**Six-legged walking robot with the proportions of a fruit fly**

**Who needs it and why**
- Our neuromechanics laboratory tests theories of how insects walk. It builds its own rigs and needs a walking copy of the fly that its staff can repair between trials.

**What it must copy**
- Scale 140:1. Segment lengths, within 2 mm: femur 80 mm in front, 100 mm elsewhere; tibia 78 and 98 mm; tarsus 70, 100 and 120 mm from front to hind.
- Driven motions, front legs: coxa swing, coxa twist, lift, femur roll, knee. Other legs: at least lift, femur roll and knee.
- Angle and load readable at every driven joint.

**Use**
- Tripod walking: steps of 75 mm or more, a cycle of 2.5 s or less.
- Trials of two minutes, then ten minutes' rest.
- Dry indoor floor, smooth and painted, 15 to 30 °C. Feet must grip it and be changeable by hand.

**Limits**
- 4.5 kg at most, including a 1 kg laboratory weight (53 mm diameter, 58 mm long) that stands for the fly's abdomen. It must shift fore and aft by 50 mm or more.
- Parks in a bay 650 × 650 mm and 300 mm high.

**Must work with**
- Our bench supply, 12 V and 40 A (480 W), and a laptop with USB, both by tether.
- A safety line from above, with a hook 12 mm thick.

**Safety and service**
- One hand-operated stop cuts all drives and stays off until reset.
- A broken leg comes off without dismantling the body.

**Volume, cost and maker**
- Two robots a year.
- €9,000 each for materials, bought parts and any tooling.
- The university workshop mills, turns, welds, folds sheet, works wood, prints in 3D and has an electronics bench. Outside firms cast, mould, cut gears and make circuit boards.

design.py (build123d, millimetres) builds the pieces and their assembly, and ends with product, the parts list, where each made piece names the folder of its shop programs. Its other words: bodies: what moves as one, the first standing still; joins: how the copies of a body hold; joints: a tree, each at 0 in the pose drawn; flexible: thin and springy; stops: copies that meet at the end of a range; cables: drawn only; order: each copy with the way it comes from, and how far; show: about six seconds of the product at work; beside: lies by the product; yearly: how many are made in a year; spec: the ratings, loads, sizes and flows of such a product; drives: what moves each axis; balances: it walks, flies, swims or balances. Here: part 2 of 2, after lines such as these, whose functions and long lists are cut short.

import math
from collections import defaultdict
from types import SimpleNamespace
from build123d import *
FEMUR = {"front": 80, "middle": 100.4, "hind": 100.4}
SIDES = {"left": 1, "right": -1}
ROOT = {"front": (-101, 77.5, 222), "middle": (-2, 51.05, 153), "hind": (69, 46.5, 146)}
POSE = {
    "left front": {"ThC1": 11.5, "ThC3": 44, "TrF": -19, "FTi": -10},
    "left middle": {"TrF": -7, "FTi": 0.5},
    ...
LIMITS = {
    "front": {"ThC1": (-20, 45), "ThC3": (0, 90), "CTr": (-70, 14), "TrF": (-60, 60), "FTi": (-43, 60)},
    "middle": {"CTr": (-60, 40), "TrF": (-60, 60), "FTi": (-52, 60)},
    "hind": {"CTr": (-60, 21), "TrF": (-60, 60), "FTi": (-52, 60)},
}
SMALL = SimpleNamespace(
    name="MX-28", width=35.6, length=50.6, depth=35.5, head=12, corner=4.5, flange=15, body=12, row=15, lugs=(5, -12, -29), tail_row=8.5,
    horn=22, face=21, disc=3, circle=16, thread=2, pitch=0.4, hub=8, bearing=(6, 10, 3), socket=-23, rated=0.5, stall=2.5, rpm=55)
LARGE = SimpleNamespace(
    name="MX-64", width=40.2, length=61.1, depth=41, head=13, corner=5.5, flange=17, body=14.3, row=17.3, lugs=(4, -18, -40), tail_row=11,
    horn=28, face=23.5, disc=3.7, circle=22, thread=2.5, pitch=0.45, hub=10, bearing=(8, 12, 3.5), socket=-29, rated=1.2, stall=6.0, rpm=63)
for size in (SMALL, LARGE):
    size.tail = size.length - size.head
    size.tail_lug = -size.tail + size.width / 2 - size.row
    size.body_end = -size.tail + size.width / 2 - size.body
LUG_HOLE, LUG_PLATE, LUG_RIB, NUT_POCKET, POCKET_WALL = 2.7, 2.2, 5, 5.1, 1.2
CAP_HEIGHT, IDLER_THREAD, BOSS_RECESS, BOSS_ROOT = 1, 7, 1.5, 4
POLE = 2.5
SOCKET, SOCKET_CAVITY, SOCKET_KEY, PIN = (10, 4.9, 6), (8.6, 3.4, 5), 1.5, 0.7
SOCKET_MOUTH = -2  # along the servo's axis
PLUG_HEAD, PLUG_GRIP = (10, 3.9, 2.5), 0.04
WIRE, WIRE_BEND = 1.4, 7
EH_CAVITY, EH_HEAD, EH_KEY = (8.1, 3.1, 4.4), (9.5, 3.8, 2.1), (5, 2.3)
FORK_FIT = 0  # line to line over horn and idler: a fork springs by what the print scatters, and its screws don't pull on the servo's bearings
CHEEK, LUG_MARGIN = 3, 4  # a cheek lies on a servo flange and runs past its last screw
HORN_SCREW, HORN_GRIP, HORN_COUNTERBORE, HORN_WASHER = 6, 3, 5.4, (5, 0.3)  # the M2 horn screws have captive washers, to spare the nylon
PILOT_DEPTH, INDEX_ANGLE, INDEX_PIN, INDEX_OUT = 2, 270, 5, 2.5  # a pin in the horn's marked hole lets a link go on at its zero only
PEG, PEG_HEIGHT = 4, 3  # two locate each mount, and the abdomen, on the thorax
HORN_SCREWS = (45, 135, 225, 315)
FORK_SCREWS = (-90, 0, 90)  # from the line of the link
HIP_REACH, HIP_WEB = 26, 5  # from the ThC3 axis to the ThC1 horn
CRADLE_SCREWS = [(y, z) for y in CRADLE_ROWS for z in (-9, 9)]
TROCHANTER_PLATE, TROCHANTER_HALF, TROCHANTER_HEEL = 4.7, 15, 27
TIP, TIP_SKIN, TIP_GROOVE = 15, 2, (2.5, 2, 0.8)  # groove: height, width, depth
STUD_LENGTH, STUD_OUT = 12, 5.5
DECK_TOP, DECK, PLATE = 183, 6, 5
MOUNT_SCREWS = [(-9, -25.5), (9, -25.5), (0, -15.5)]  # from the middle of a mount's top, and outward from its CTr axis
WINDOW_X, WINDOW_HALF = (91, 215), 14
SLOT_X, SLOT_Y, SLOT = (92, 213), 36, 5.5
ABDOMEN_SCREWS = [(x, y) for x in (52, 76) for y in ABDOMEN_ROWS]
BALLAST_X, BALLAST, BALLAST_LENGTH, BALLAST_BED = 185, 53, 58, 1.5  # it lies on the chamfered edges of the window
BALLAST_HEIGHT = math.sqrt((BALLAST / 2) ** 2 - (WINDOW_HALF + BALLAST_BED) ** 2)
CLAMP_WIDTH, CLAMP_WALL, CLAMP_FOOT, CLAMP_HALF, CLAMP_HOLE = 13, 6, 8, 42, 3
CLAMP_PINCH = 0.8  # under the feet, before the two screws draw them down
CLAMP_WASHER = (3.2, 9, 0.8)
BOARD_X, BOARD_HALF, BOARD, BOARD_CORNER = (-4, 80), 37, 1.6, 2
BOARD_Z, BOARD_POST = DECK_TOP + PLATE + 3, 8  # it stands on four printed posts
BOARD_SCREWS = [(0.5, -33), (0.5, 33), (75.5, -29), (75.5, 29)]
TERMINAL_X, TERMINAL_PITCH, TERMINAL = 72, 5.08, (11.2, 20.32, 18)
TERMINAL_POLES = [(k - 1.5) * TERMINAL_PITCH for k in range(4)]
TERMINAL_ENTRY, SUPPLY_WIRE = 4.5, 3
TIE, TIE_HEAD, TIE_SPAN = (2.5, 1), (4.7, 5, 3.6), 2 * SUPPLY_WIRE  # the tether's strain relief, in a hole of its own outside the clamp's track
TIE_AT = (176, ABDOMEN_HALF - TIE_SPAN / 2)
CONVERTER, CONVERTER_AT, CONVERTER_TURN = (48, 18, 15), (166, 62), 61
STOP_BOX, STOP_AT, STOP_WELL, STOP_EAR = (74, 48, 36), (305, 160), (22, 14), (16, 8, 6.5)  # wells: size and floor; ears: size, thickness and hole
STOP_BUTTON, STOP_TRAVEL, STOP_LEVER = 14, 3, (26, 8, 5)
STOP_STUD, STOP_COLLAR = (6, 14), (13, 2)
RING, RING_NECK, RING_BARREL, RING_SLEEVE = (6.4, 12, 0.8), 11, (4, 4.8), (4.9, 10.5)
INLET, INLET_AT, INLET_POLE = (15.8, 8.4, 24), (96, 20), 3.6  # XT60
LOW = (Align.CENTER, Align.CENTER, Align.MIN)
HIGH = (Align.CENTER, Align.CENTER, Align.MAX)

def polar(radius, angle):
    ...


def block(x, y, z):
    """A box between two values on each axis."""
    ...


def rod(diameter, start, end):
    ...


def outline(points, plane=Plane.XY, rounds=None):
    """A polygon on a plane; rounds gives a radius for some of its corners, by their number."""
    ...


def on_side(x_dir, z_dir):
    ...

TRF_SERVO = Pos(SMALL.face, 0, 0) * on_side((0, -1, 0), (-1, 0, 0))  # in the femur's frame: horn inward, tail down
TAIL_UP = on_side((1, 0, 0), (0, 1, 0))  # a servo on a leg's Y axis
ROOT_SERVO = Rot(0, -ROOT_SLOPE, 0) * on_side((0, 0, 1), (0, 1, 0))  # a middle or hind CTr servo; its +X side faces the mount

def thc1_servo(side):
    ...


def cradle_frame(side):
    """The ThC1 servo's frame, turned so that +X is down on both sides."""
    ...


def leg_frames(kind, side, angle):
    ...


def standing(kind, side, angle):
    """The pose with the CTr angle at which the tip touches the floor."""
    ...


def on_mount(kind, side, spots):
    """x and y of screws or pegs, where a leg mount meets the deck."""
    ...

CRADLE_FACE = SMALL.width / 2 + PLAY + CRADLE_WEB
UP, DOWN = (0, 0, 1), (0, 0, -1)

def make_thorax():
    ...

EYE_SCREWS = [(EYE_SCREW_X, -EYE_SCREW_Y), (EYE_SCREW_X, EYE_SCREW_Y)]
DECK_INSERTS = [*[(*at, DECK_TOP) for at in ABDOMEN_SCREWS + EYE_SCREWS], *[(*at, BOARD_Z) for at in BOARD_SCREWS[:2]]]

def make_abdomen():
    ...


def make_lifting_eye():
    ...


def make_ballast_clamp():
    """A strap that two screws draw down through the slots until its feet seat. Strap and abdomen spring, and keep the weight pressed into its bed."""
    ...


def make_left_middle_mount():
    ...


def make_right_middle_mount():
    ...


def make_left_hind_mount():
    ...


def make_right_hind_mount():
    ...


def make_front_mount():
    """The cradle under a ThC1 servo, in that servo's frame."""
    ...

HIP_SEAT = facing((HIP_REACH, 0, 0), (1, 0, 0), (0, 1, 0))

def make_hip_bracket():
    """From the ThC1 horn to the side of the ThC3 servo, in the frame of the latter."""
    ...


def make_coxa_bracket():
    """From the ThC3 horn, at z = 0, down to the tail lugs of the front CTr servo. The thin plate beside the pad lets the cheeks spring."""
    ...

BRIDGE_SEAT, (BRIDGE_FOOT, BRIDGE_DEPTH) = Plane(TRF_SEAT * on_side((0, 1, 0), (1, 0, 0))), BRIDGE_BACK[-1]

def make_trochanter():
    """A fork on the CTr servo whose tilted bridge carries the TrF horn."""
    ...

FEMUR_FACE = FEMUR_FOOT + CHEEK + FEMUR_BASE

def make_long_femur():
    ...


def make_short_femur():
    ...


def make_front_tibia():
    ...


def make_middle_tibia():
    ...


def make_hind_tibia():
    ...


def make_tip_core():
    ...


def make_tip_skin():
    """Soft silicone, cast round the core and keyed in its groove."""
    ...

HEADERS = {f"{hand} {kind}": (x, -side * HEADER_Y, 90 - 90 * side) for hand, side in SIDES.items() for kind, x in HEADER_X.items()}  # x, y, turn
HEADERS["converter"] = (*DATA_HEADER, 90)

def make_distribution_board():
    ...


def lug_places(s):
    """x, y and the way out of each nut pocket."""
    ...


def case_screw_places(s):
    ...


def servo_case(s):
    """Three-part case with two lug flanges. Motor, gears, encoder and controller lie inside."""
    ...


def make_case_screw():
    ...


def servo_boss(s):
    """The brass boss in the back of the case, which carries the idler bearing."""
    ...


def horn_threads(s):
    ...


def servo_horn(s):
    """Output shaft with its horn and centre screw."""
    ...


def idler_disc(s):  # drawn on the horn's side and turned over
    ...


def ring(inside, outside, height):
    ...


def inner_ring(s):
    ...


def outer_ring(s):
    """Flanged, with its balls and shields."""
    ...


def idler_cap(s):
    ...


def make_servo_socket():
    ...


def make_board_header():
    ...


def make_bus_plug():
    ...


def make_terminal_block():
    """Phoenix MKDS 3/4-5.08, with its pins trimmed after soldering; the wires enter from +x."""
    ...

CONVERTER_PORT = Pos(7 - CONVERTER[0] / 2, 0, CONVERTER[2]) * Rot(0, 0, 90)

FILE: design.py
def eh_cavity(poles=3, grip=0):
    """The room for the nose of a JST EH plug and for its key, below z = 0."""
    more = (poles - 3) * POLE
    x, y, z = EH_CAVITY[0] + more + grip, EH_CAVITY[1] + grip, EH_CAVITY[2]
    key = (EH_KEY[0] + more) / 2
    return block((-x / 2, x / 2), (-y / 2, y / 2), (-z, 0)).fuse(block((-key, key), (0, EH_KEY[1]), (-z, 0)))


def make_converter_plug():
    with BuildPart() as plug:
        Box(*EH_HEAD, align=LOW)
        add(eh_cavity(grip=PLUG_GRIP))
        add([rod(PIN, (k * POLE, 0, -EH_CAVITY[2]), (k * POLE, 0, -1)) for k in (-1, 0, 1)], mode=Mode.SUBTRACT)
    return plug.part


def make_serial_converter():
    length, _, height = CONVERTER
    with BuildPart() as converter:
        Box(*CONVERTER, align=LOW)
        fillet(converter.edges().filter_by(Axis.Z), 2)
        # the TTL port, and the idle RS-485 port beside it
        for poles, port in ((3, CONVERTER_PORT), (4, Pos(7, 0, 0) * CONVERTER_PORT)):
            add(port * eh_cavity(poles), mode=Mode.SUBTRACT)
            add([port * rod(PIN, (x, 0, -EH_CAVITY[2]), (x, 0, -1.5)) for x in ((k - (poles - 1) / 2) * POLE for k in range(poles))])
        add(block((length / 2 - 3, length / 2), (-3.75, 3.75), (3, 5.6)), mode=Mode.SUBTRACT)  # micro-B USB socket
        add([rod(2, (0, y, height - 0.5), (0, y, height)) for y in (-4, 0, 4)], mode=Mode.SUBTRACT)  # lamps
    return converter.part


STUD_SEATS = [Rot(0, 0, turn) * Pos((STOP_BOX[0] - STOP_WELL[0]) / 2, (STOP_BOX[1] - STOP_WELL[0]) / 2, STOP_WELL[1]) for turn in (180, 0)]  # load, supply
LEVER_SEAT = Pos(0, -STOP_BOX[1] / 2, STOP_BOX[2] - 2 * STOP_LEVER[2])


def make_stop_box():
    """Switchable circuit breaker, with a stud in two corners and a fixing ear in the other two."""
    length, width, height = STOP_BOX
    with BuildPart() as box:
        Box(*STOP_BOX, align=LOW)
        fillet(box.edges().filter_by(Axis.Z), 4)
        with Locations(*STUD_SEATS):
            Box(STOP_WELL[0], STOP_WELL[0], height, align=LOW, mode=Mode.SUBTRACT)
        with Locations(*[(way * (length - STOP_EAR[0]) / 2, way * (STOP_EAR[0] - width) / 2, STOP_EAR[1]) for way in (-1, 1)]):
            Box(STOP_EAR[0], STOP_EAR[0], height, align=LOW, mode=Mode.SUBTRACT)
            Hole(STOP_EAR[2] / 2, STOP_EAR[1])
        with Locations((0, 0, height)):
            Hole(STOP_BUTTON / 2 + 0.025, 2 * STOP_TRAVEL)
        with Locations(LEVER_SEAT):
            Box(*STOP_LEVER, mode=Mode.SUBTRACT)
    return box.part


def make_stop_button():
    with BuildPart() as button:
        add(rod(STOP_BUTTON, (0, 0, -STOP_TRAVEL), (0, 0, 2 * STOP_TRAVEL)))
        fillet(button.edges().sort_by(Axis.Z)[-1], 2)
    return button.part


def make_stop_lever():
    with BuildPart() as lever:
        Box(*STOP_LEVER)
        chamfer(lever.edges().filter_by(Axis.Z).group_by(Axis.Y)[0], 2)
    return lever.part


def make_stop_stud():
    with BuildPart() as post:
        Cylinder(STOP_COLLAR[0] / 2, STOP_COLLAR[1], align=LOW)
        Cylinder(STOP_STUD[0] / 2, STOP_STUD[1], align=LOW)
    return post.part


def make_ring_terminal():
    """The wire leaves along +x."""
    hole, outside, thickness = RING
    with BuildPart() as terminal:
        with BuildSketch():
            Circle(outside / 2)
            Rectangle(RING_NECK - 0.2, 0.85 * RING_BARREL[0], align=(Align.MIN, Align.CENTER))
            Circle(hole / 2, mode=Mode.SUBTRACT)
        extrude(amount=thickness)
        with BuildSketch(Plane.YZ.offset(RING_NECK - thickness)):
            with Locations((0, RING_BARREL[0] / 2)):
                Circle(RING_BARREL[0] / 2)
                Circle(RING_BARREL[0] / 2 - thickness, mode=Mode.SUBTRACT)
        extrude(amount=RING_BARREL[1])
    return terminal.part


def make_ring_sleeve():
    with BuildPart() as sleeve:
        with BuildSketch(Plane.YZ.offset(RING_NECK)):
            with Locations((0, RING_BARREL[0] / 2)):
                Circle(RING_SLEEVE[0] / 2)
                Circle(RING_BARREL[0] / 2 + 0.03, mode=Mode.SUBTRACT)
        extrude(amount=RING_SLEEVE[1])
    return sleeve.part


def make_power_inlet():
    """XT60 cable plug, keyed by two cut corners. The wires come in at z = 0."""
    width, height, length = INLET
    with BuildPart() as inlet:
        Box(*INLET, align=LOW)
        chamfer(inlet.edges().filter_by(Axis.Z).group_by(Axis.X)[0], 2.5)
        with BuildSketch(Plane.XY.offset(length)) as mouth:
            Rectangle(width - 2, height - 2)
            chamfer(mouth.vertices().group_by(Axis.X)[0], 1.9)
        extrude(amount=-8, mode=Mode.SUBTRACT)
        add([rod(3.5, (x, 0, length - 8), (x, 0, length - 1)) for x in (-INLET_POLE, INLET_POLE)])
    return inlet.part


def make_ballast():
    """Hooked laboratory weight, lying along x."""
    end = BALLAST_LENGTH / 2
    with BuildPart() as weight:
        Cylinder(BALLAST / 2, BALLAST_LENGTH, rotation=(0, 90, 0))
        chamfer(weight.edges().filter_by(GeomType.CIRCLE), 0.8)
        # groove and cross pin for the next weight's hook
        add(block((-end, 8 - end), (-2, BALLAST / 2 - 6), (-2, 2)), mode=Mode.SUBTRACT)
        add(rod(2.5, (2.5 - end, 3, -3), (2.5 - end, 3, 3)))
        with Locations((end + 5, 0, 0)):
            Torus(7, 1.5, rotation=(90, 0, 0))
    return weight.part


def socket_screw(d, length, head, key, recess):
    """head: half its section, from the bearing face up to the top."""
    top = head[-1][1]
    section = [(0, -length), (d * 0.38, -length), (d / 2, d * 0.12 - length), *head, (0, top)]
    with BuildPart() as screw:
        revolve(outline(section, Plane.XZ), Axis.Z)
        with BuildSketch(Plane.XY.offset(top)):
            RegularPolygon(key / 2, 6, major_radius=False)
        extrude(amount=-recess, mode=Mode.SUBTRACT)
    return screw.part


def cap_screw(d, length):
    """ISO 4762"""
    r, key = {2: (1.9, 1.5), 2.5: (2.25, 2), 3: (2.75, 2.5)}[d]
    return socket_screw(d, length, [(d / 2, 0), (r, 0), (r, 0.9 * d), (r - 0.08 * d, d)], key, 0.55 * d)


def make_horn_screw():
    """M2 x 6 socket cap screw with a captive washer, whose underside is z = 0."""
    with BuildPart() as screw:
        add(Pos(0, 0, HORN_WASHER[1]) * cap_screw(2, HORN_SCREW))
        Cylinder(HORN_WASHER[0] / 2, HORN_WASHER[1], align=LOW)
    return screw.part


def button_screw(d, length):
    """ISO 7380"""
    r, height, key = {2.5: (2.35, 1.4, 1.5), 3: (2.85, 1.65, 2)}[d]
    return socket_screw(d, length, [(d / 2, 0), (r, 0), (r, 0.15 * height), (0.8 * r, 0.65 * height), (0.44 * r, height)], key, 0.7 * height)


def countersunk_screw(length):
    """ISO 10642, M3"""
    return socket_screw(3, length, [(1.5, -1.86), (3.36, 0)], 2, 1.3)


def set_screw(length):
    """ISO 4026, M2"""
    return socket_screw(2, length, [(1, 0)], 0.9, 1.7)


def stud(d, length):
    """DIN 976"""
    with BuildPart() as part:
        Cylinder(d / 2, length, align=HIGH)
        chamfer(part.edges().filter_by(GeomType.CIRCLE), 0.4)
    return part.part


def nut(d, flats, height):
    """ISO 4032"""
    with BuildPart() as part:
        with BuildSketch():
            RegularPolygon(flats / 2, 6, major_radius=False)
            Circle(d / 2, mode=Mode.SUBTRACT)
        extrude(amount=height)
    return part.part


def lock_nut():
    """ISO 10511, M3"""
    with BuildPart() as part:
        add(nut(3, 5.5, 2.4))
        with Locations((0, 0, 2.4)):
            Cone(2.6, 2.2, 1.6, align=LOW)
        Cylinder(1.5, 4, align=LOW, mode=Mode.SUBTRACT)
    return part.part


def make_cable_tie():
    """Drawn tight round the supply wires and the abdomen's right edge, with its head underneath."""
    with BuildPart() as tie:
        with BuildSketch(Plane.YZ):
            with Locations((0, (PLATE + SUPPLY_WIRE) / 2)):
                RectangleRounded(TIE_SPAN + 2 * TIE[1], PLATE + SUPPLY_WIRE + 2 * TIE[1], TIE[1])
                Rectangle(TIE_SPAN, PLATE + SUPPLY_WIRE, mode=Mode.SUBTRACT)
        extrude(amount=TIE[0] / 2, both=True)
        Box(*TIE_HEAD, align=HIGH)
    return tie.part


def insert(d, length):
    with BuildPart() as part:
        Cylinder(d / 2 + 0.5, length, align=HIGH)
        Cylinder(d / 2, length, align=HIGH, mode=Mode.SUBTRACT)
    return part.part


# ================================================================ putting it together
# Every screw that has no lock nut goes in with medium thread locker, on the metal thread only.
# The M2 horn screws are tightened to 0.1 N m, which puts 15 MPa under their washers.
# Converter, breaker and supply plug lie on the floor at the ends of their leads; they are listed with the thorax
places, bodies = defaultdict(list), {"thorax": []}
joins, joints, drives, cables, loads = [], [], [], [], []
OVER = Rot(180, 0, 0)


def point(frame, *p):
    return [round(v, 4) for v in (frame * Pos(*p)).position]


def way(frame, *v):
    return [round(c, 6) for c in ((frame * Pos(*v)).position - frame.position).normalized()]


def copy(piece, body, place):
    places[piece].append(place)
    name = f"{piece}-{len(places[piece])}"
    bodies.setdefault(body, []).append(name)
    return name


def put(names, frame, direction, travel):
    return {"put": names if isinstance(names, list) else [names], "from": way(frame, *direction), "travel": travel}


def drop_in(piece, body, seats, travel=16, pressed_in=None):
    """One step for screws, washers or inserts that come in along the Z of their parallel seats."""
    names = [copy(piece, body, seat) for seat in seats]
    joins.extend([name, pressed_in, "press"] for name in names if pressed_in)  # inserts are melted in and hold by their knurl
    return put(names, seats[0], (0, 0, 1), travel)


def group(name, steps, frame, direction, travel):
    return [{"group": name, "steps": steps}, put("@" + name, frame, direction, travel)]


def socket_frame(s, frame, hand):
    """The mouth of the socket on a servo's +X (1) or -X (-1) side. Its Y points away from the case."""
    return frame * Pos(hand * (s.body + SOCKET[1] / 2), s.socket, SOCKET_MOUTH) * Rot(0, 0, -90 * hand)


def plug_in(body, mouth, socket, away=None, piece="Bus plug"):
    """away: how the plug leaves once it is lifted off its pins, in the frame of the mouth."""
    name = copy(piece, body, mouth)
    joins.append([name, socket, "press"])  # it holds by its contacts and a friction ramp
    if not away:
        return put(name, mouth, UP, 10)
    lift = Vector(way(mouth, *UP)) * (SOCKET_CAVITY[2] + 0.5)
    return {"put": [name], "path": [list(lift), list(Vector(way(mouth, *away)) * Vector(away).length)]}


def plug_behind(unit, body, hand, run):
    """A plug between a servo and its bracket goes in and out along the open channel, with both in place: toward the head for a positive run."""
    return plug_in(body, socket_frame(unit.size, unit.frame, hand), unit.sockets[hand], (-hand * run, 0, 0))


def servo(s, frame, case_body, horn_body, horn_frame, lugs, flanges=(-1, 1), plugs=(-1, 1), forked=False):
    """A servo with its nuts, plugs and, for a fork, its idler: the names of case, horn and sockets, and the steps."""
    case, horn = copy(f"{s.name} case", case_body, frame), copy(f"{s.name} horn", horn_body, horn_frame)
    sockets = {hand: copy(f"{s.name} socket", case_body, socket_frame(s, frame, hand)) for hand in (-1, 1)}
    screws = [copy(f"{s.name} case screw", case_body, frame * Pos(*at, -s.flange) * OVER) for at in case_screw_places(s)]
    steps = [{"put": [case, horn, copy(f"{s.name} boss", case_body, frame), *sockets.values(), *screws]}]
    for x, y, turn in lug_places(s):
        if (x, y) in lugs:
            pocket = frame * Pos(x, y) * Rot(0, 0, turn)
            nuts = [copy("Lug nut", case_body, pocket * Rot(90 - 90 * end, 0, 0) * Pos(0, 0, s.flange - LUG_PLATE - 2)) for end in flanges]
            steps.append(put(nuts, pocket, (1, 0, 0), 8))
    steps += [plug_in(case_body, socket_frame(s, frame, hand), sockets[hand], (0, 12, 0)) for hand in plugs]
    if forked:
        back, seat = frame * OVER, Pos(0, 0, s.face - s.bearing[2])
        rings = [copy(f"{s.name} bearing inner ring", case_body, back * seat), copy(f"{s.name} bearing outer ring", horn_body, back * seat)]
        disc = copy(f"{s.name} idler", horn_body, horn_frame * OVER)
        joins.append([rings[1], disc, "press"])
        steps += [put(rings, back, (0, 0, 1), 8), put(disc, back, (0, 0, 1), 8)]
        steps.append(drop_in(f"{s.name} idler cap", case_body, [back * Pos(0, 0, s.face)], 5))
        steps.append(drop_in("Idler screw", case_body, [back * Pos(0, 0, s.face + CAP_HEIGHT)]))
    return SimpleNamespace(size=s, frame=frame, by=[case, horn], sockets=sockets, steps=steps)


def cheek_screws(s, frame, body, lugs):
    return [drop_in("Lug screw", body, [frame * Pos(x, y) * turn * Pos(0, 0, s.flange + CHEEK) for x, y in lugs]) for turn in (Rot(0, 0, 0), OVER)]


def index_pin(seat, body):
    """The set screw in the marked hole of a horn; seat is the frame of the link's horn seat."""
    return drop_in("Index pin", body, [seat * Pos(*polar(SMALL.circle / 2, INDEX_ANGLE), -INDEX_OUT) * OVER], 8)


def horn_screws(horn_frame, body):
    return drop_in("Horn screw", body, [horn_frame * Pos(*polar(SMALL.circle / 2, angle), SMALL.face + HORN_GRIP) for angle in HORN_SCREWS], 12)


def fork_screws(piece, s, horn_frame, body, grip, along):
    """Three screws into the horn and three into the idler; along is the link's direction on the horn."""
    return [drop_in(piece, body, [horn_frame * Pos(*polar(s.circle / 2, along + angle)) * turn * Pos(0, 0, s.face + grip) for angle in FORK_SCREWS], 12) for turn in (Rot(0, 0, 0), OVER)]


def joint(leg, axis_name, on, moves, frame, axis, unit):
    now, (low, high), s = leg.angle[axis_name], LIMITS[leg.kind][axis_name], unit.size
    name = f"{leg.name} {axis_name}"
    joints.append({"name": name, "type": "hinge", "on": on, "moves": moves, "at": point(frame, 0, 0, 0), "axis": way(frame, *axis), "range": [round(low - now, 1), round(high - now, 1)]})
    # rated: a fifth of stall; speed: without load. What the gait asks of the servos stands with the gait.
    drives.append({"joint": name, "by": unit.by, "rated": s.rated, "peak": s.stall, "speed": 6 * s.rpm, "brake": False})


def side_lugs(s, hand, lugs):
    return [(hand * s.row, y) for y in lugs]


def foot(leg):
    """The tibia with its insert, and the tip screwed into it."""
    f, body = leg.frames, leg.tibia
    link = copy(f"{leg.kind.capitalize()} tibia", body, f.tibia)
    core, skin = copy("Tip core", body, f.tip), copy("Tip skin", body, f.tip)
    joins.append([skin, core, "overmould"])
    if leg.side > 0:  # the right feet bear the same; only the left ones are listed
        loads.append({"on": link, "newtons": 32 if leg.kind == "front" else 21, "way": [0, 0, 1], "at": point(f.tip, 0, 0, 0)})
    # the stud is locked in the core with strong thread locker, and in the tarsus with weak, so that the tip can be changed by hand
    tip = [{"put": [core]}, put(skin, f.tip, (0, 0, 1), TIP), drop_in("Tip insert", body, [f.tip * OVER], 10, core), put(copy("Tip stud", body, f.tip * Pos(0, 0, -STUD_OUT) * OVER), f.tip, (0, 0, -1), 10)]
    return [{"put": [link]}, drop_in("Tip insert", body, [f.tip], 10, link), *group(f"{leg.name} tip", tip, f.tip, (0, 0, 1), 10)]


def limb(leg):
    """Trochanter, TrF servo, femur, knee servo and tibia."""
    f = leg.frames
    back_lugs = side_lugs(SMALL, 1, SMALL.lugs[:2]) + side_lugs(SMALL, -1, SMALL.lugs[:2])
    knee_lugs = side_lugs(SMALL, -1, SMALL.lugs[1:])
    leg.trf = servo(SMALL, f.femur * TRF_SERVO, leg.femur, leg.trochanter, f.seat * TRF_SERVO, back_lugs, flanges=(-1,))
    leg.fti = servo(SMALL, f.knee * TAIL_UP, leg.femur, leg.tibia, f.tibia * TAIL_UP, knee_lugs, plugs=(), forked=True)
    return [
        *leg.trf.steps,
        index_pin(f.trochanter * BRIDGE_SEAT.location, leg.trochanter),
        put(copy("Trochanter", leg.trochanter, f.trochanter), f.seat, (-1, 0, 0), 10),
        horn_screws(f.seat * TRF_SERVO, leg.trochanter),
        put(copy("Short femur" if leg.kind == "front" else "Long femur", leg.femur, f.femur), f.femur, (1, 0, 0), 10),
        drop_in("Femur screw", leg.femur, [leg.trf.frame * Pos(x, y, SMALL.face - FEMUR_FACE) * OVER for x, y in back_lugs], 14),
        *group(f"{leg.name} knee servo", leg.fti.steps, f.femur, (1, 0, 0), 15),
        *cheek_screws(SMALL, leg.fti.frame, leg.femur, knee_lugs),
        plug_behind(leg.fti, leg.femur, -1, 42),
        *group(f"{leg.name} shank", foot(leg), f.tibia, (0, 0, -1), 25),
        *fork_screws("Horn screw", SMALL, f.tibia * TAIL_UP, leg.tibia, FORK_FIT + HORN_GRIP, 90),
    ]


def rear_root(leg):
    """A middle or hind CTr servo in its mount."""
    f, lugs = leg.frames, side_lugs(LARGE, 1, LARGE.lugs)
    leg.ctr = servo(LARGE, f.root * ROOT_SERVO, "thorax", leg.trochanter, f.trochanter * TAIL_UP, lugs, forked=True)
    mount = copy(f"{leg.name.capitalize()} mount", "thorax", Pos(f.root.position))
    return [
        *leg.ctr.steps,
        put(mount, leg.ctr.frame, (1, 0, 0), 12),
        *cheek_screws(LARGE, leg.ctr.frame, "thorax", lugs),
        drop_in("Long insert", "thorax", [Pos(x, y, DECK_TOP - DECK) for x, y in on_mount(leg.kind, leg.side, MOUNT_SCREWS)], 10, mount),
    ]


def front_root(leg):
    """Front mount, ThC1 servo, hip bracket, ThC3 servo, coxa bracket and CTr servo."""
    f, side, cradle = leg.frames, leg.side, cradle_frame(leg.side)
    lugs, tail_lugs = side_lugs(SMALL, -side, SMALL.lugs[::2]), [(x, LARGE.tail_lug) for x in (-LARGE.tail_row, LARGE.tail_row)]
    horn_down, hip_horn = on_side((side, 0, 0), (0, 0, -1)), f.hip * f.root.inverse() * thc1_servo(side)
    leg.thc1 = servo(SMALL, thc1_servo(side), "thorax", leg.hip, hip_horn, lugs, plugs=(side,))
    leg.thc3 = servo(SMALL, f.hip * horn_down, leg.hip, leg.coxa, f.swivel * horn_down, lugs, plugs=(side,))
    leg.ctr = servo(LARGE, f.coxa * TAIL_UP, leg.coxa, leg.trochanter, f.trochanter * TAIL_UP, tail_lugs, forked=True)
    mount, hip, coxa = copy("Front mount", "thorax", cradle), leg.thc3.frame * Rot(0, 90 + 90 * side, 0), f.swivel * Pos(0, 0, -SMALL.face)
    return [
        *leg.thc1.steps,
        put(mount, cradle, (1, 0, 0), 12),
        *cheek_screws(SMALL, leg.thc1.frame, "thorax", lugs),
        drop_in("Long insert", "thorax", [cradle * Pos(CRADLE_FACE, y, z) * Rot(0, 90, 0) for y, z in CRADLE_SCREWS], 10, mount),
        plug_behind(leg.thc1, "thorax", -side, -22),
        index_pin(hip * HIP_SEAT.location, leg.hip),
        put(copy("Hip bracket", leg.hip, hip), f.hip, (1, 0, 0), 10),
        horn_screws(hip_horn, leg.hip),
        *group(f"{leg.name} ThC3 servo", leg.thc3.steps, f.hip, (1, 0, 0), 15),
        *cheek_screws(SMALL, leg.thc3.frame, leg.hip, lugs),
        plug_behind(leg.thc3, leg.hip, -side, -22),
        index_pin(coxa, leg.coxa),
        put(copy("Coxa bracket", leg.coxa, coxa), f.hip, DOWN, 10),
        horn_screws(f.swivel * horn_down, leg.coxa),
        *group(f"{leg.name} CTr servo", leg.ctr.steps, f.hip, (0, 0, -1), 15),
        *cheek_screws(LARGE, leg.ctr.frame, leg.coxa, tail_lugs),
    ]


def whole_leg(leg):
    """Builds a leg on the bench and screws it to the thorax. A limb comes off by its six fork screws; the middle and hind mount screws come out through openings in eye, abdomen and board."""
    f, front = leg.frames, leg.kind == "front"
    steps = [
        *(front_root(leg) if front else rear_root(leg)),
        *group(f"{leg.name} limb", limb(leg), f.trochanter, (1, 0, 0), 30),
        *fork_screws("Lug screw", LARGE, f.trochanter * TAIL_UP, leg.trochanter, TROCHANTER_PLATE, 0),
    ]
    if front:
        joint(leg, "ThC1", "thorax", leg.hip, f.hip * Pos(-HIP_REACH, 0, 0), (leg.side, 0, 0), leg.thc1)
        joint(leg, "ThC3", leg.hip, leg.coxa, f.hip * Pos(0, 0, -SMALL.face), (0, 0, -leg.side), leg.thc3)
    joint(leg, "CTr", leg.coxa if front else "thorax", leg.trochanter, f.coxa, (0, -1, 0), leg.ctr)
    joint(leg, "TrF", leg.trochanter, leg.femur, f.seat, (leg.side, 0, 0), leg.trf)
    joint(leg, "FTi", leg.femur, leg.tibia, f.knee, (0, -1, 0), leg.fti)
    if front:
        seats = [cradle_frame(leg.side) * Pos(CRADLE_FACE + DECK, y, z) * Rot(0, 90, 0) for y, z in CRADLE_SCREWS]
        off_pegs, away = way(f.root, *UP), way(f.root, 1, 0, 0.3)
    else:
        seats = [Pos(x, y, DECK_TOP) for x, y in on_mount(leg.kind, leg.side, MOUNT_SCREWS)]
        off_pegs, away = DOWN, way(f.root, *DOWN)
    path = [list(Vector(off_pegs) * (PEG_HEIGHT + 1)), list(Vector(away) * 90)]
    return [{"group": f"{leg.name} leg", "steps": steps}, {"put": [f"@{leg.name} leg"], "path": path}, drop_in("Mount screw", "thorax", seats)]


legs = {}
for hand, side in SIDES.items():
    for kind in FEMUR:
        name = f"{hand} {kind}"
        angle = standing(kind, side, POSE[name])
        legs[name] = SimpleNamespace(name=name, kind=kind, side=side, angle=angle, frames=leg_frames(kind, side, angle),
                                     **{link: f"{name} {link}" for link in ("hip", "coxa", "trochanter", "femur", "tibia")})

WORLD = Location()
PLATE_TOP, BOARD_TOP = DECK_TOP + PLATE, BOARD_Z + BOARD
HEADER_MOUTHS = {name: Pos(x, y, BOARD_TOP + SOCKET[2]) * Rot(0, 0, turn) for name, (x, y, turn) in HEADERS.items()}
CONVERTER_PLACE = Pos(*CONVERTER_AT) * Rot(0, 0, CONVERTER_TURN)
STOP_PLACE = Pos(*STOP_AT) * Rot(0, 0, 90)
RING_PLACES = [STOP_PLACE * seat * Pos(0, 0, STOP_COLLAR[1]) for seat in STUD_SEATS]
INLET_PLACE = STOP_PLACE * Pos(*INLET_AT, INLET[1] / 2) * on_side((0, -1, 0), (1, 0, 0))
stops = []


def ballast_work(abdomen):
    """The weight and its strap. With the two nuts eased they slide along the bed, from end to end of the window."""
    at = (BALLAST_X, 0, PLATE_TOP + BALLAST_HEIGHT)
    weight, clamp = copy("Ballast", "ballast", Pos(*at)), copy("Ballast clamp", "ballast", Pos(BALLAST_X, 0, PLATE_TOP))
    slots, travel = [(BALLAST_X, -SLOT_Y), (BALLAST_X, SLOT_Y)], [WINDOW_X[0] + BALLAST_LENGTH / 2 - BALLAST_X, WINDOW_X[1] - BALLAST_LENGTH / 2 - BALLAST_X]
    joints.append({"name": "ballast trim", "type": "slide", "on": "thorax", "moves": "ballast", "at": list(at), "axis": [1, 0, 0], "range": travel, "holds_by": [weight, abdomen]})
    stops.extend({"joint": "ballast trim", "at": end, "between": [weight, abdomen]} for end in travel)
    return [
        put(weight, WORLD, UP, 20),
        put(clamp, WORLD, UP, 60),
        drop_in("Clamp screw", "ballast", [Pos(x, y, PLATE_TOP + CLAMP_PINCH + CLAMP_FOOT) for x, y in slots], 26),
        drop_in("Clamp washer", "ballast", [Pos(x, y, DECK_TOP) * OVER for x, y in slots]),
        drop_in("Clamp nut", "ballast", [Pos(x, y, DECK_TOP - CLAMP_WASHER[2]) * OVER for x, y in slots]),
    ]


def stop_work():
    """The breaker, with a ring terminal under each nut, and the supply plug."""
    top = STOP_PLACE * Pos(0, 0, STOP_BOX[2])
    box, button = copy("Stop box", "thorax", STOP_PLACE), copy("Stop button", "stop button", top)
    breaker = [box, button, copy("Stop lever", "thorax", STOP_PLACE * LEVER_SEAT), *[copy("Stop stud", "thorax", STOP_PLACE * seat) for seat in STUD_SEATS]]
    joints.append({"name": "stop", "type": "slide", "on": "thorax", "moves": "stop button", "at": point(top, 0, 0, 0), "axis": list(DOWN), "range": [0, STOP_TRAVEL], "holds_by": [button, box]})
    return [
        put(breaker, WORLD, UP, 50),
        *[put([copy("Ring terminal", "thorax", place), copy("Ring sleeve", "thorax", place)], WORLD, UP, 25) for place in RING_PLACES],
        drop_in("Stud nut", "thorax", [place * Pos(0, 0, RING[2]) for place in RING_PLACES], 25),
        put(copy("Power inlet", "thorax", INLET_PLACE), WORLD, UP, 20),
    ]


def body_work():
    """Abdomen, eye, board and ballast, in the order in which they go on."""
    board = copy("Distribution board", "thorax", Pos(0, 0, BOARD_Z))
    headers = {name: copy("Board header", "thorax", mouth) for name, mouth in HEADER_MOUTHS.items()}
    soldered = [*headers.values(), copy("Terminal block", "thorax", Pos(TERMINAL_X, 0, BOARD_TOP))]
    joins.extend([name, board, "solder"] for name in soldered)
    converter = copy("Serial converter", "thorax", CONVERTER_PLACE)
    abdomen, tie = copy("Abdomen", "thorax", Pos(0, 0, DECK_TOP)), copy("Cable tie", "thorax", Pos(*TIE_AT, DECK_TOP))
    joins.append([tie, abdomen, "tie"])
    return [
        put(abdomen, WORLD, UP, 20),
        drop_in("Short insert", "thorax", [Pos(x, y, BOARD_Z) for x, y in BOARD_SCREWS[2:]], 10, abdomen),
        drop_in("Body screw", "thorax", [Pos(x, y, PLATE_TOP) for x, y in ABDOMEN_SCREWS]),
        put(copy("Lifting eye", "thorax", Pos(0, 0, DECK_TOP)), WORLD, UP, 20),
        drop_in("Washer", "thorax", [Pos(x, y, PLATE_TOP) for x, y in EYE_SCREWS]),
        drop_in("Eye screw", "thorax", [Pos(x, y, PLATE_TOP + 0.5) for x, y in EYE_SCREWS]),
        *group("board", [{"put": [board]}, put(soldered, WORLD, UP, 10)], WORLD, UP, 50),
        drop_in("Board screw", "thorax", [Pos(x, y, BOARD_TOP) for x, y in BOARD_SCREWS], 20),
        *ballast_work(abdomen),
        *[plug_in("thorax", mouth, headers[name]) for name, mouth in HEADER_MOUTHS.items()],
        put(converter, WORLD, UP, 20),
        plug_in("thorax", CONVERTER_PLACE * CONVERTER_PORT, converter, piece="Converter plug"),
        *stop_work(),
        {"put": [tie], "in_place": "tied"},
    ]


thorax_copy = copy("Thorax", "thorax", WORLD)
order = [{"put": [thorax_copy]}, drop_in("Short insert", "thorax", [Pos(*at) for at in DECK_INSERTS], 10, thorax_copy)]
for kind in ("middle", "hind", "front"):
    for hand in SIDES:
        order += whole_leg(legs[f"{hand} {kind}"])
order += body_work()


# ================================================================ wiring
def marks(body, frame, *points):
    """Points that a lead passes, free to find its own direction."""
    return [(body, Vector(point(frame, *p)), None) for p in points]


def aimed(body, frame, p, direction):
    return body, Vector(point(frame, *p)), Vector(way(frame, *direction))


def plug_end(body, mouth, *rest, head=PLUG_HEAD):
    """The way out of a plug, and the line of its three poles."""
    return SimpleNamespace(marks=[aimed(body, mouth, (0, 0, head[2]), UP), *[aimed(body, mouth, *mark) for mark in rest]], poles=Vector(way(mouth, 1, 0, 0)))


def servo_end(unit, body, hand, run=0):
    """The wires turn away from the case, or run along its side: toward the head for a positive run, else toward the tail."""
    mouth, rise, along = socket_frame(unit.size, unit.frame, hand), PLUG_HEAD[2] + WIRE_BEND, -hand * math.copysign(1, run)
    if not run:
        return plug_end(body, mouth, ((0, WIRE_BEND, rise), (0, 1, 0)))
    return plug_end(body, mouth, ((along * (WIRE_BEND + 1), 0, rise), (along, 0, 0)), ((along * abs(run), 0, rise), (along, 0, 0)))


def board_end(name):
    return plug_end("thorax", HEADER_MOUTHS[name])


def square_to(vector, direction):
    return (vector - direction * vector.dot(direction)).normalized()


def directed(route):
    """Gives each free point the direction between its neighbours."""
    def between(k):
        return ((route[k + 1][1] - route[k][1]).normalized() + (route[k][1] - route[k - 1][1]).normalized()).normalized()

    return [(body, p, between(k) if d is None else d) for k, (body, p, d) in enumerate(route)]


def lead(start, between, end):
    """Ground, 12 V and data side by side from plug to plug, twisted on the free length so that like poles meet."""
    route = directed([*start.marks, *between, *[(body, p, -d) for body, p, d in reversed(end.marks)]])
    across = [start.poles]
    for (_, _, before), (_, _, after) in zip(route, route[1:]):
        half_way = (before + after).normalized()
        across.append(square_to(across[-1] - half_way * (2 * across[-1].dot(half_way)), after))
    twist = math.atan2(across[-1].cross(end.poles).dot(route[-1][2]), across[-1].dot(end.poles))
    for pole in (-1, 0, 1):
        through = []
        for k, ((body, p, d), a) in enumerate(zip(route, across)):
            turn = twist * min(max((k + 1 - len(start.marks)) / (len(between) + 1), 0), 1)
            pitch = POLE if k in (0, len(route) - 1) else WIRE + 0.2
            through.append([body, list(p + (a * math.cos(turn) + d.cross(a) * math.sin(turn)) * (pole * pitch)), list(d)])
        cables.append({"d": WIRE, "finish": "black rubber", "through": through})


def wire_rear_root(leg):
    """Over the edge of the deck to the upper socket of the CTr servo, and from its lower socket to the TrF servo."""
    s, root = leg.side, leg.frames.root
    if leg.kind == "middle":
        over = [(36, 37, 211), (39, 52, 200), (37, 56, 178), (35, 47, 157), (31, 32, 153)]
        under = [(25, 18, 157), (15, 9, 161)] if s > 0 else [(24, 17, 158), (9, 9, 161)]
        route = marks("thorax", WORLD, *[(x, -s * y, z) for x, y, z in over + under])
        hang = [(-3, 0, -46), (0, -24, -48), (3, -42, -39), (9, -35, -23)]
    else:
        if s > 0:
            over, under = [(72, 36, 210), (83, 48, 197), (93, 57, 184), (96, 40, 175), (93, 29, 172)], [(-28, 29, 7), (-41, 15, 9)]
        else:
            over, under = [(69, 35, 211), (86, 47, 206), (98, 57, 190), (104, 48, 174), (103, 26, 170)], [(-38, -32, 3), (-40, -14, 7)]
        route = marks("thorax", WORLD, *[(x, -s * y, z) for x, y, z in over]) + marks("thorax", root, *under)
        hang = [(-14, -2, -58), (-12, -28, -56), (3, -43, -44), (9, -33, -23)]  # with slack for the leg at its highest
    lead(board_end(leg.name), route, servo_end(leg.ctr, "thorax", 1))
    loop = marks("thorax", root, *hang[:2]) + marks(leg.femur, leg.frames.femur, *hang[2:])
    lead(servo_end(leg.ctr, "thorax", -1), loop, servo_end(leg.trf, leg.femur, 1))

def wire_front_root(leg):
    """Board, ThC1, ThC3, CTr and TrF in one chain."""
    s, f = leg.side, leg.frames
    over = [(13, -37, 211), (2, -55, 203), (-18, -65, 196), (-36, -57, 204), (-40, -42, 224)] if s > 0 else [(9, 29, 211), (-12, 30, 212), (-30, 27, 212), (-45, 33, 228)]
    lead(board_end(leg.name), marks("thorax", WORLD, *over), servo_end(leg.thc1, "thorax", s, -18))
    loop = marks("thorax", f.root, (-38, s * 56, -9)) + marks(leg.hip, f.hip, (-27, s * 72, 0), (-16, s * 60, -5))
    lead(servo_end(leg.thc1, "thorax", -s, -18), loop, servo_end(leg.thc3, leg.hip, -s, -18))
    loop = marks(leg.hip, f.hip, (33, s * 21, -23)) + marks(leg.coxa, f.coxa, (17, s * 41, 31), (26, s * 28, 24), (33, s * 20, 25), (32, 13, 28) if s > 0 else (31, 1, 32))
    lead(servo_end(leg.thc3, leg.hip, s), loop, servo_end(leg.ctr, leg.coxa, 1))
    loop = marks(leg.coxa, f.coxa, (-35, 0, 22), (-31, -24, 2)) + marks(leg.femur, f.femur, (-13, -44, -24), (7, -36, -24))
    lead(servo_end(leg.ctr, leg.coxa, -1), loop, servo_end(leg.trf, leg.femur, 1))


def wire_femur(leg):
    """From the TrF servo, under the beam, to the inner socket of the knee servo."""
    knee = FEMUR[leg.kind]
    loop = marks(leg.femur, leg.frames.femur, (20, 29, -24), (35, 29, -24), (48, 20, -20), (knee - 23, 9, -5))
    lead(servo_end(leg.trf, leg.femur, -1), loop, servo_end(leg.fti, leg.femur, -1, 14))


def supply_wire(colour, route):
    cables.append({"d": SUPPLY_WIRE, "finish": f"{colour} rubber", "through": [[body, list(p), list(d)] for body, p, d in directed(route)]})


def down_the_abdomen(pole, lane, rise):
    """From a way of the terminal block round the ballast's track to the right edge, under the tie, and off the rear."""
    entry, tied, y = BOARD_TOP + TERMINAL_ENTRY, PLATE_TOP + SUPPLY_WIRE / 2, TIE_AT[1] + lane * SUPPLY_WIRE / 2
    mouth, across = TERMINAL_X + TERMINAL[0] / 2, WINDOW_X[0] - SUPPLY_WIRE
    turn = [aimed("thorax", Pos(mouth, pole + across - mouth, entry + rise * (angle / 90) ** 2) * Rot(0, 0, angle), (0, mouth - across, 0), (1, 0, rise * angle / 900)) for angle in (0, 45, 90)]
    return [
        aimed("thorax", WORLD, (TERMINAL_X - 1, pole, entry), (1, 0, 0)),
        *turn,
        aimed("thorax", WORLD, (across, 24, entry + 1.5 * rise), (0.1, 1, 0)),
        aimed("thorax", WORLD, (112, y - 2, entry + 1 + rise / 2), (1, 0.15, -0.1)),
        aimed("thorax", WORLD, (TIE_AT[0] - 4, y, tied), (1, 0, 0)),
        aimed("thorax", WORLD, (TIE_AT[0] + 4, y, tied), (1, 0, 0)),
        aimed("thorax", WORLD, (222, y + 10, tied), (1, 0.3, -0.2)),
        *marks("thorax", WORLD, (266 - 2 * lane, 68 + 2 * lane, 120)),
    ]


def wire_tether():
    """Red from the terminal block through the breaker to the supply plug, black straight to it. The converter's lead drops over the right edge."""
    barrel, sleeve = [[aimed("thorax", ring, (RING_NECK + reach, 0, RING_BARREL[0] / 2), (way, 0, 0)) for ring, way in zip(RING_PLACES, (-1, 1))] for reach in (2, RING_SLEEVE[1] + 4)]
    red, black = [aimed("thorax", INLET_PLACE, (x, 0, 0), UP) for x in (INLET_POLE, -INLET_POLE)]
    supply_wire("red", [*down_the_abdomen(TERMINAL_POLES[0], -1, -1), *marks("thorax", STOP_PLACE, (-88, 6, 48)), sleeve[0], barrel[0]])
    supply_wire("red", [barrel[1], sleeve[1], red])
    beside = [aimed("thorax", STOP_PLACE, (x, STOP_BOX[1] / 2 + 8, SUPPLY_WIRE / 2), (1, 0, 0)) for x in (-30, 40)]
    supply_wire("black", [*down_the_abdomen(TERMINAL_POLES[2], 1, 2.5), *marks("thorax", STOP_PLACE, (-78, 20, 40)), *beside, black])
    route = marks("thorax", WORLD, (11, -14, 211), (36, 2, 211), (68, 19, 208), (100, 40, 212), (128, 55, 208), (141, 58, 180), (142, 48, 110), (150, 40, 45))
    lead(board_end("converter"), route, plug_end("thorax", CONVERTER_PLACE * CONVERTER_PORT, head=EH_HEAD))


# One rail: 12 V from the bench supply (Mean Well HEP-600-12, 40 A, earthed; left out with the laptop). It comes in by the XT60 plug (30 A), passes the
#   25 A breaker and reaches the terminal block on a red and a black wire of 2.5 mm2. The breaker's button cuts all 22 drives until its lever resets it.
# The board feeds each leg through a slow 3 A fuse, the rating of the servos' own Mini-SPOX plugs and 22 AWG leads; the six pass 18 A together.
# Each servo holds its own motor bridge, controller and magnetic encoder; there are no brakes, fans or other sensors.
# Chains of three-wire leads (ground, 12 V, half-duplex TTL data): board, ThC1, ThC3, CTr, TrF, FTi in front; board, CTr, TrF, FTi elsewhere.
# The U2D2 converter is fed by the laptop's USB (5 V, 0.1 A). Its Molex-to-JST lead shares ground and data with the board, where the 12 V pole is open.
for leg in legs.values():
    (wire_front_root if leg.kind == "front" else wire_rear_root)(leg)
    wire_femur(leg)
wire_tether()

# ================================================================ tripod gait
# The feet stand close under the body, to keep the levers short. Peak torques in N m, on a slick floor and with gripping feet:
#   hind TrF 1.8 and 1.2, hind FTi 0.8 and 1.2 (1.7 up 15 degrees), other small servos 0.7 at most (stall 2.5); middle CTr 2.3 and 1.6 (stall 6).
# The hind TrF and FTi and the middle CTr work above their continuous rating, so it walks in short trials.
STRIDE, STANCE_SHARE, PHASES, PERIOD = 85, 0.6, 10, 2
WALK_HEIGHT = 175  # of the middle CTr axes; it rests lower
FOOTHOLD = {"front": (-160, 160), "middle": (10, 205), "hind": (200, 120)}  # middle of the stance: x, distance from the middle plane
FOOT_LIFT = {"front": (0, 0, 60), "middle": (0, 0, 50), "hind": (30, 40, 40)}  # at mid-swing: back, inward and up; the hind foot tucks in, which keeps its knee low
HIP_SWING = {"ThC1": (12, 9), "ThC3": (47, -4)}  # middle, and change by the end of the stance
SEARCH = {"ThC1": -5, "ThC3": 65, "CTr": 8, "TrF": -4, "FTi": 45}  # standing on five legs, it feels ahead with a front one
FIRST_TRIPOD = ("left front", "right middle", "left hind")


def reach(leg, goal, back):
    """The angles that put the middle of a tip on a point; back runs from -1 to 1 over the stance."""
    angle = {**leg.angle, **{name: middle + swing * back for name, (middle, swing) in HIP_SWING.items() if name in leg.angle}}
    for _ in range(12):
        f = leg_frames(leg.kind, leg.side, angle)
        tip = (f.tip * Pos(0, 0, TIP / 2)).position
        a, b, c = [Vector(way(frame, *axis)).cross(tip - frame.position) for frame, axis in ((f.coxa, (0, -1, 0)), (f.seat, (leg.side, 0, 0)), (f.knee, (0, -1, 0)))]
        for name, normal in (("CTr", b.cross(c)), ("TrF", c.cross(a)), ("FTi", a.cross(b))):
            angle[name] += max(-15, min(15, math.degrees((goal - tip).dot(normal) / a.dot(b.cross(c)))))
    return angle


def stride(leg, back, lifted=0):
    """A leg's joint values for a point of its step; lifted is 0 on the floor and 1 at mid-swing."""
    (x, y), (behind, inward, up) = FOOTHOLD[leg.kind], [lifted * v for v in FOOT_LIFT[leg.kind]]
    goal = Vector(x + back * STRIDE / 2 + behind, -leg.side * (y - inward), ROOT["middle"][2] - WALK_HEIGHT + TIP / 2 + up)
    return values(leg, reach(leg, goal, back))


def values(leg, angle):
    return {f"{leg.name} {name}": round(value - leg.angle[name], 1) for name, value in angle.items()}


def gait(phase):
    move = {}
    for leg in legs.values():
        own = (phase + 0.5 * (leg.name in FIRST_TRIPOD)) % 1
        swing = max(own - STANCE_SHARE, 0) / (1 - STANCE_SHARE)
        move.update(stride(leg, math.cos(math.pi * swing) if swing else 2 * own / STANCE_SHARE - 1, math.sin(math.pi * swing)))
    return move


step = [{"move": gait(k / PHASES), "seconds": PERIOD / PHASES, "steady": True} for k in range(PHASES)]
rest, stand = {drive["joint"]: 0 for drive in drives}, step[0]["move"]
searches = [{**stand, **values(legs[f"{hand} front"], SEARCH)} for hand in SIDES]
show = [{"move": stand, "seconds": 0.5}, *step[1:], *step, step[0], *[{"move": move, "seconds": 0.5} for search in searches for move in (search, stand)], {"move": rest, "seconds": 0.5}]


def copies(name, piece):
    return [place * piece for place in places[name]]


if __name__ == "__main__":
    assembly = Compound(children=[
        *copies("Thorax", make_thorax()),  # Thorax
        *copies("Abdomen", make_abdomen()),  # Abdomen
        *copies("Lifting eye", make_lifting_eye()),  # Lifting eye
        *copies("Ballast clamp", make_ballast_clamp()),  # Ballast clamp
        *copies("Left middle mount", make_left_middle_mount()),  # Left middle mount
        *copies("Right middle mount", make_right_middle_mount()),  # Right middle mount
        *copies("Left hind mount", make_left_hind_mount()),  # Left hind mount
        *copies("Right hind mount", make_right_hind_mount()),  # Right hind mount
        *copies("Front mount", make_front_mount()),  # Front mount
        *copies("Hip bracket", make_hip_bracket()),  # Hip bracket
        *copies("Coxa bracket", make_coxa_bracket()),  # Coxa bracket
        *copies("Trochanter", make_trochanter()),  # Trochanter
        *copies("Long femur", make_long_femur()),  # Long femur
        *copies("Short femur", make_short_femur()),  # Short femur
        *copies("Front tibia", make_front_tibia()),  # Front tibia
        *copies("Middle tibia", make_middle_tibia()),  # Middle tibia
        *copies("Hind tibia", make_hind_tibia()),  # Hind tibia
        *copies("Tip core", make_tip_core()),  # Tip core
        *copies("Tip skin", make_tip_skin()),  # Tip skin
        *copies("Distribution board", make_distribution_board()),  # Distribution board
        *copies("MX-28 case", servo_case(SMALL)),  # MX-28 case
        *copies("MX-28 case screw", make_case_screw()),  # MX-28 case screw
        *copies("MX-28 horn", servo_horn(SMALL)),  # MX-28 horn
        *copies("MX-28 boss", servo_boss(SMALL)),  # MX-28 boss
        *copies("MX-28 socket", make_servo_socket()),  # MX-28 socket
        *copies("MX-28 idler", idler_disc(SMALL)),  # MX-28 idler
        *copies("MX-28 idler cap", idler_cap(SMALL)),  # MX-28 idler cap
        *copies("MX-28 bearing inner ring", inner_ring(SMALL)),  # MX-28 bearing inner ring
        *copies("MX-28 bearing outer ring", outer_ring(SMALL)),  # MX-28 bearing outer ring
        *copies("MX-64 case", servo_case(LARGE)),  # MX-64 case
        *copies("MX-64 case screw", make_case_screw()),  # MX-64 case screw
        *copies("MX-64 horn", servo_horn(LARGE)),  # MX-64 horn
        *copies("MX-64 boss", servo_boss(LARGE)),  # MX-64 boss
        *copies("MX-64 socket", make_servo_socket()),  # MX-64 socket
        *copies("MX-64 idler", idler_disc(LARGE)),  # MX-64 idler
        *copies("MX-64 idler cap", idler_cap(LARGE)),  # MX-64 idler cap
        *copies("MX-64 bearing inner ring", inner_ring(LARGE)),  # MX-64 bearing inner ring
        *copies("MX-64 bearing outer ring", outer_ring(LARGE)),  # MX-64 bearing outer ring
        *copies("Bus plug", make_bus_plug()),  # Bus plug
        *copies("Converter plug", make_converter_plug()),  # Converter plug
        *copies("Board header", make_board_header()),  # Board header
        *copies("Terminal block", make_terminal_block()),  # Terminal block
        *copies("Serial converter", make_serial_converter()),  # Serial converter
        *copies("Stop box", make_stop_box()),  # Stop box
        *copies("Stop button", make_stop_button()),  # Stop button
        *copies("Stop lever", make_stop_lever()),  # Stop lever
        *copies("Stop stud", make_stop_stud()),  # Stop stud
        *copies("Stud nut", nut(6, 10, 5.2)),  # Stud nut
        *copies("Ring terminal", make_ring_terminal()),  # Ring terminal
        *copies("Ring sleeve", make_ring_sleeve()),  # Ring sleeve
        *copies("Power inlet", make_power_inlet()),  # Power inlet
        *copies("Ballast", make_ballast()),  # Ballast
        *copies("Horn screw", make_horn_screw()),  # Horn screw
        *copies("Index pin", set_screw(INDEX_PIN)),  # Index pin
        *copies("Lug screw", button_screw(2.5, 8)),  # Lug screw
        *copies("Femur screw", button_screw(2.5, 12)),  # Femur screw
        *copies("Lug nut", nut(2.5, 5, 2)),  # Lug nut
        *copies("Idler screw", button_screw(3, 6)),  # Idler screw
        *copies("Body screw", button_screw(3, 10)),  # Body screw
        *copies("Mount screw", countersunk_screw(12)),  # Mount screw
        *copies("Eye screw", cap_screw(3, 10)),  # Eye screw
        *copies("Board screw", button_screw(3, 6)),  # Board screw
        *copies("Clamp screw", button_screw(3, 20)),  # Clamp screw
        *copies("Clamp nut", lock_nut()),  # Clamp nut
        *copies("Clamp washer", ring(*CLAMP_WASHER)),  # Clamp washer
        *copies("Cable tie", make_cable_tie()),  # Cable tie
        *copies("Washer", ring(3.2, 7, 0.5)),  # Washer
        *copies("Short insert", insert(3, 4)),  # Short insert
        *copies("Long insert", insert(3, 6)),  # Long insert
        *copies("Tip insert", insert(4, 6)),  # Tip insert
        *copies("Tip stud", stud(4, STUD_LENGTH)),  # Tip stud
    ])

PRINTED = ["Thorax", "Abdomen", "Lifting eye", "Ballast clamp", "Left middle mount", "Right middle mount", "Left hind mount", "Right hind mount", "Front mount",
           "Hip bracket", "Coxa bracket", "Trochanter", "Long femur", "Short femur", "Front tibia", "Middle tibia", "Hind tibia", "Tip core"]
STOP_SWITCH = "switchable circuit breaker Blue Sea 7180 (Bussmann series 285), 25 A, 48 V DC, push button to trip, lever to reset"
RING_TERMINAL = "crimp ring terminal M6, blue, 1.5-2.5 mm2"
ON_THE_FLOOR = ["Serial converter", "Converter plug", "Stop box", "Stop button", "Stop lever", "Stop stud", "Stud nut", "Ring terminal", "Ring sleeve", "Power inlet"]
BRIGHT = {"finish": "zinc steel"}
CREAM = {"finish": "#e6dfc6 plastic", "material": "PA6"}


def servo_pieces(s, rating, case_grams, horn_grams, bearing):
    unit = {"bought": f"smart servo Dynamixel {s.name}T, 12 V, {rating}, coreless motor, magnetic encoder"}
    race = {"bought": f"flanged ball bearing {bearing} {' x '.join(map(str, s.bearing))}", "finish": "steel", "material": "bearing steel 100Cr6"}
    boss = [{"male": False, "d": 3, "pitch": 0.5, "from": [0, 0, 0.2 - s.face], "to": [0, 0, IDLER_THREAD - s.face]}]
    return {
        f"{s.name} case": {**unit, "finish": "#1e1f21 plastic", "material": "PA6-GF30", "grams": case_grams},
        f"{s.name} case screw": {**unit, **BRIGHT, "material": "cold-heading steel C10C", "grams": 0.2},
        f"{s.name} boss": {**unit, "finish": "brass", "material": "brass C360", "grams": 1, "threads": boss},
        f"{s.name} horn": {**unit, "finish": "aluminium", "material": "aluminium 6061-T6", "grams": horn_grams, "threads": horn_threads(s)},
        f"{s.name} socket": {**unit, **CREAM, "grams": 0.5},
        f"{s.name} idler": {"bought": f"idler disc for {s.name}", "finish": "aluminium", "material": "aluminium 6061-T6", "threads": horn_threads(s)},
        f"{s.name} idler cap": {"bought": f"idler cap for {s.name}", "finish": "black plastic", "material": "acetal (POM)"},
        f"{s.name} bearing inner ring": race,
        f"{s.name} bearing outer ring": race,
    }


product = {
    "name": "II, fruit fly hexapod robot",
    "yearly": 2,
    "pieces": {
        **{name: {"folder": name.lower().replace(" ", "_"), "material": "PA12", "finish": "#262626 plastic"} for name in PRINTED},
        "Tip skin": {"folder": "tip_skin", "material": "silicone", "finish": "#66768a rubber"},
        "Distribution board": {"folder": "distribution_board", "material": "FR4", "finish": "black"},
        **servo_pieces(SMALL, "1.4 A, 193:1, 2.5 N m", 65, 5, "MF106ZZ"),
        **servo_pieces(LARGE, "4.1 A, 200:1, 6 N m", 115, 9, "MF128ZZ"),
        "Bus plug": {"bought": "plug Molex Mini-SPOX 5264, 3 poles, 2.5 mm", **CREAM, "grams": 0.4},
        "Converter plug": {"bought": "plug JST EHR-3, 3 poles, 2.5 mm", **CREAM, "grams": 0.3},
        "Board header": {"bought": "header Molex Mini-SPOX 5267, 3 poles, 2.5 mm", **CREAM, "grams": 0.4},
        "Terminal block": {"bought": "screw terminal block MKDS 3, 4 ways, 5.08 mm, 24 A a way", "finish": "#2b8fc9 plastic", "material": "PA6", "grams": 7},
        "Serial converter": {"bought": "USB to TTL serial converter Robotis U2D2", "finish": "clear", "material": "PC", "grams": 9},
        "Stop box": {"bought": STOP_SWITCH, "finish": "black plastic", "material": "bakelite", "grams": 95},
        "Stop button": {"bought": STOP_SWITCH, "finish": "red plastic", "material": "PC", "grams": 2},
        "Stop lever": {"bought": STOP_SWITCH, "finish": "yellow plastic", "material": "PC", "grams": 2},
        "Stop stud": {"bought": STOP_SWITCH, "finish": "steel", "material": "brass C360", "grams": 5,
                      "threads": [{"male": True, "d": STOP_STUD[0], "pitch": 1, "from": [0, 0, STOP_STUD[1]], "to": [0, 0, STOP_COLLAR[1]]}]},
        "Stud nut": {"bought": "ISO4032 M6"},
        "Ring terminal": {"bought": RING_TERMINAL, "material": "copper, tinned", "finish": "tin", "grams": 1.06},
        "Ring sleeve": {"bought": RING_TERMINAL, "material": "pvc", "finish": "blue plastic", "grams": 0.09},
        "Power inlet": {"bought": "DC power inlet, cable plug XT60, 30 A", "finish": "yellow plastic", "material": "PA6", "grams": 5},
        "Ballast": {"bought": "hooked laboratory weight 1000 g", "finish": "black paint", "material": "mild steel S235", "grams": 1000},
        "Horn screw": {"bought": "socket cap screw M2 x 6 with a captive washer 5 x 0.3 (sems)", "material": "bolt steel 23MnB4", **BRIGHT,
                       "threads": [{"male": True, "d": 2, "pitch": 0.4, "from": [0, 0, 0], "to": [0, 0, HORN_WASHER[1] - HORN_SCREW]}]},
        "Index pin": {"bought": "ISO4026 M2x5"},
        "Lug screw": {"bought": "ISO7380 M2.5x8", **BRIGHT},
        "Femur screw": {"bought": "ISO7380 M2.5x12", **BRIGHT},
        "Lug nut": {"bought": "ISO4032 M2.5"},
        "Idler screw": {"bought": "ISO7380 M3x6", **BRIGHT},
        "Body screw": {"bought": "ISO7380 M3x10", **BRIGHT},
        "Mount screw": {"bought": "ISO10642 M3x12", **BRIGHT},
        "Eye screw": {"bought": "ISO4762 M3x10", **BRIGHT},
        "Board screw": {"bought": "ISO7380 M3x6", **BRIGHT},
        "Clamp screw": {"bought": "ISO7380 M3x20", **BRIGHT},
        "Clamp nut": {"bought": "ISO10511 M3"},
        "Clamp washer": {"bought": "large washer ISO 7093 M3, 3.2 x 9 x 0.8", "material": "mild steel S235", **BRIGHT},
        "Cable tie": {"bought": "cable tie 2.5 x 100, nylon, 80 N", "material": "PA6", "finish": "black plastic", "grams": 0.3, "flexible": True},
        "Washer": {"bought": "ISO7089 M3"},
        "Short insert": {"bought": "INSERT M3x4"},
        "Long insert": {"bought": "INSERT M3x6"},
        "Tip insert": {"bought": "INSERT M4x6"},
        "Tip stud": {"bought": "ROD M4x12"},
    },
    "bodies": bodies,
    "joins": joins,
    "joints": joints,
    "stops": stops,
    "drives": drives,
    "balances": True,  # it walks, and sinks when the power is cut
    "beside": [f"{piece}-{k + 1}" for piece in ON_THE_FLOOR for k in range(len(places[piece]))],
    "cables": cables,
    "order": order,
    "show": show,
    "spec": {"grams": 4000, "volts": 12, "watts": 480, "loads": loads},  # the mass is an estimate from servos, ballast and prints; the watts are the supply's limit
}
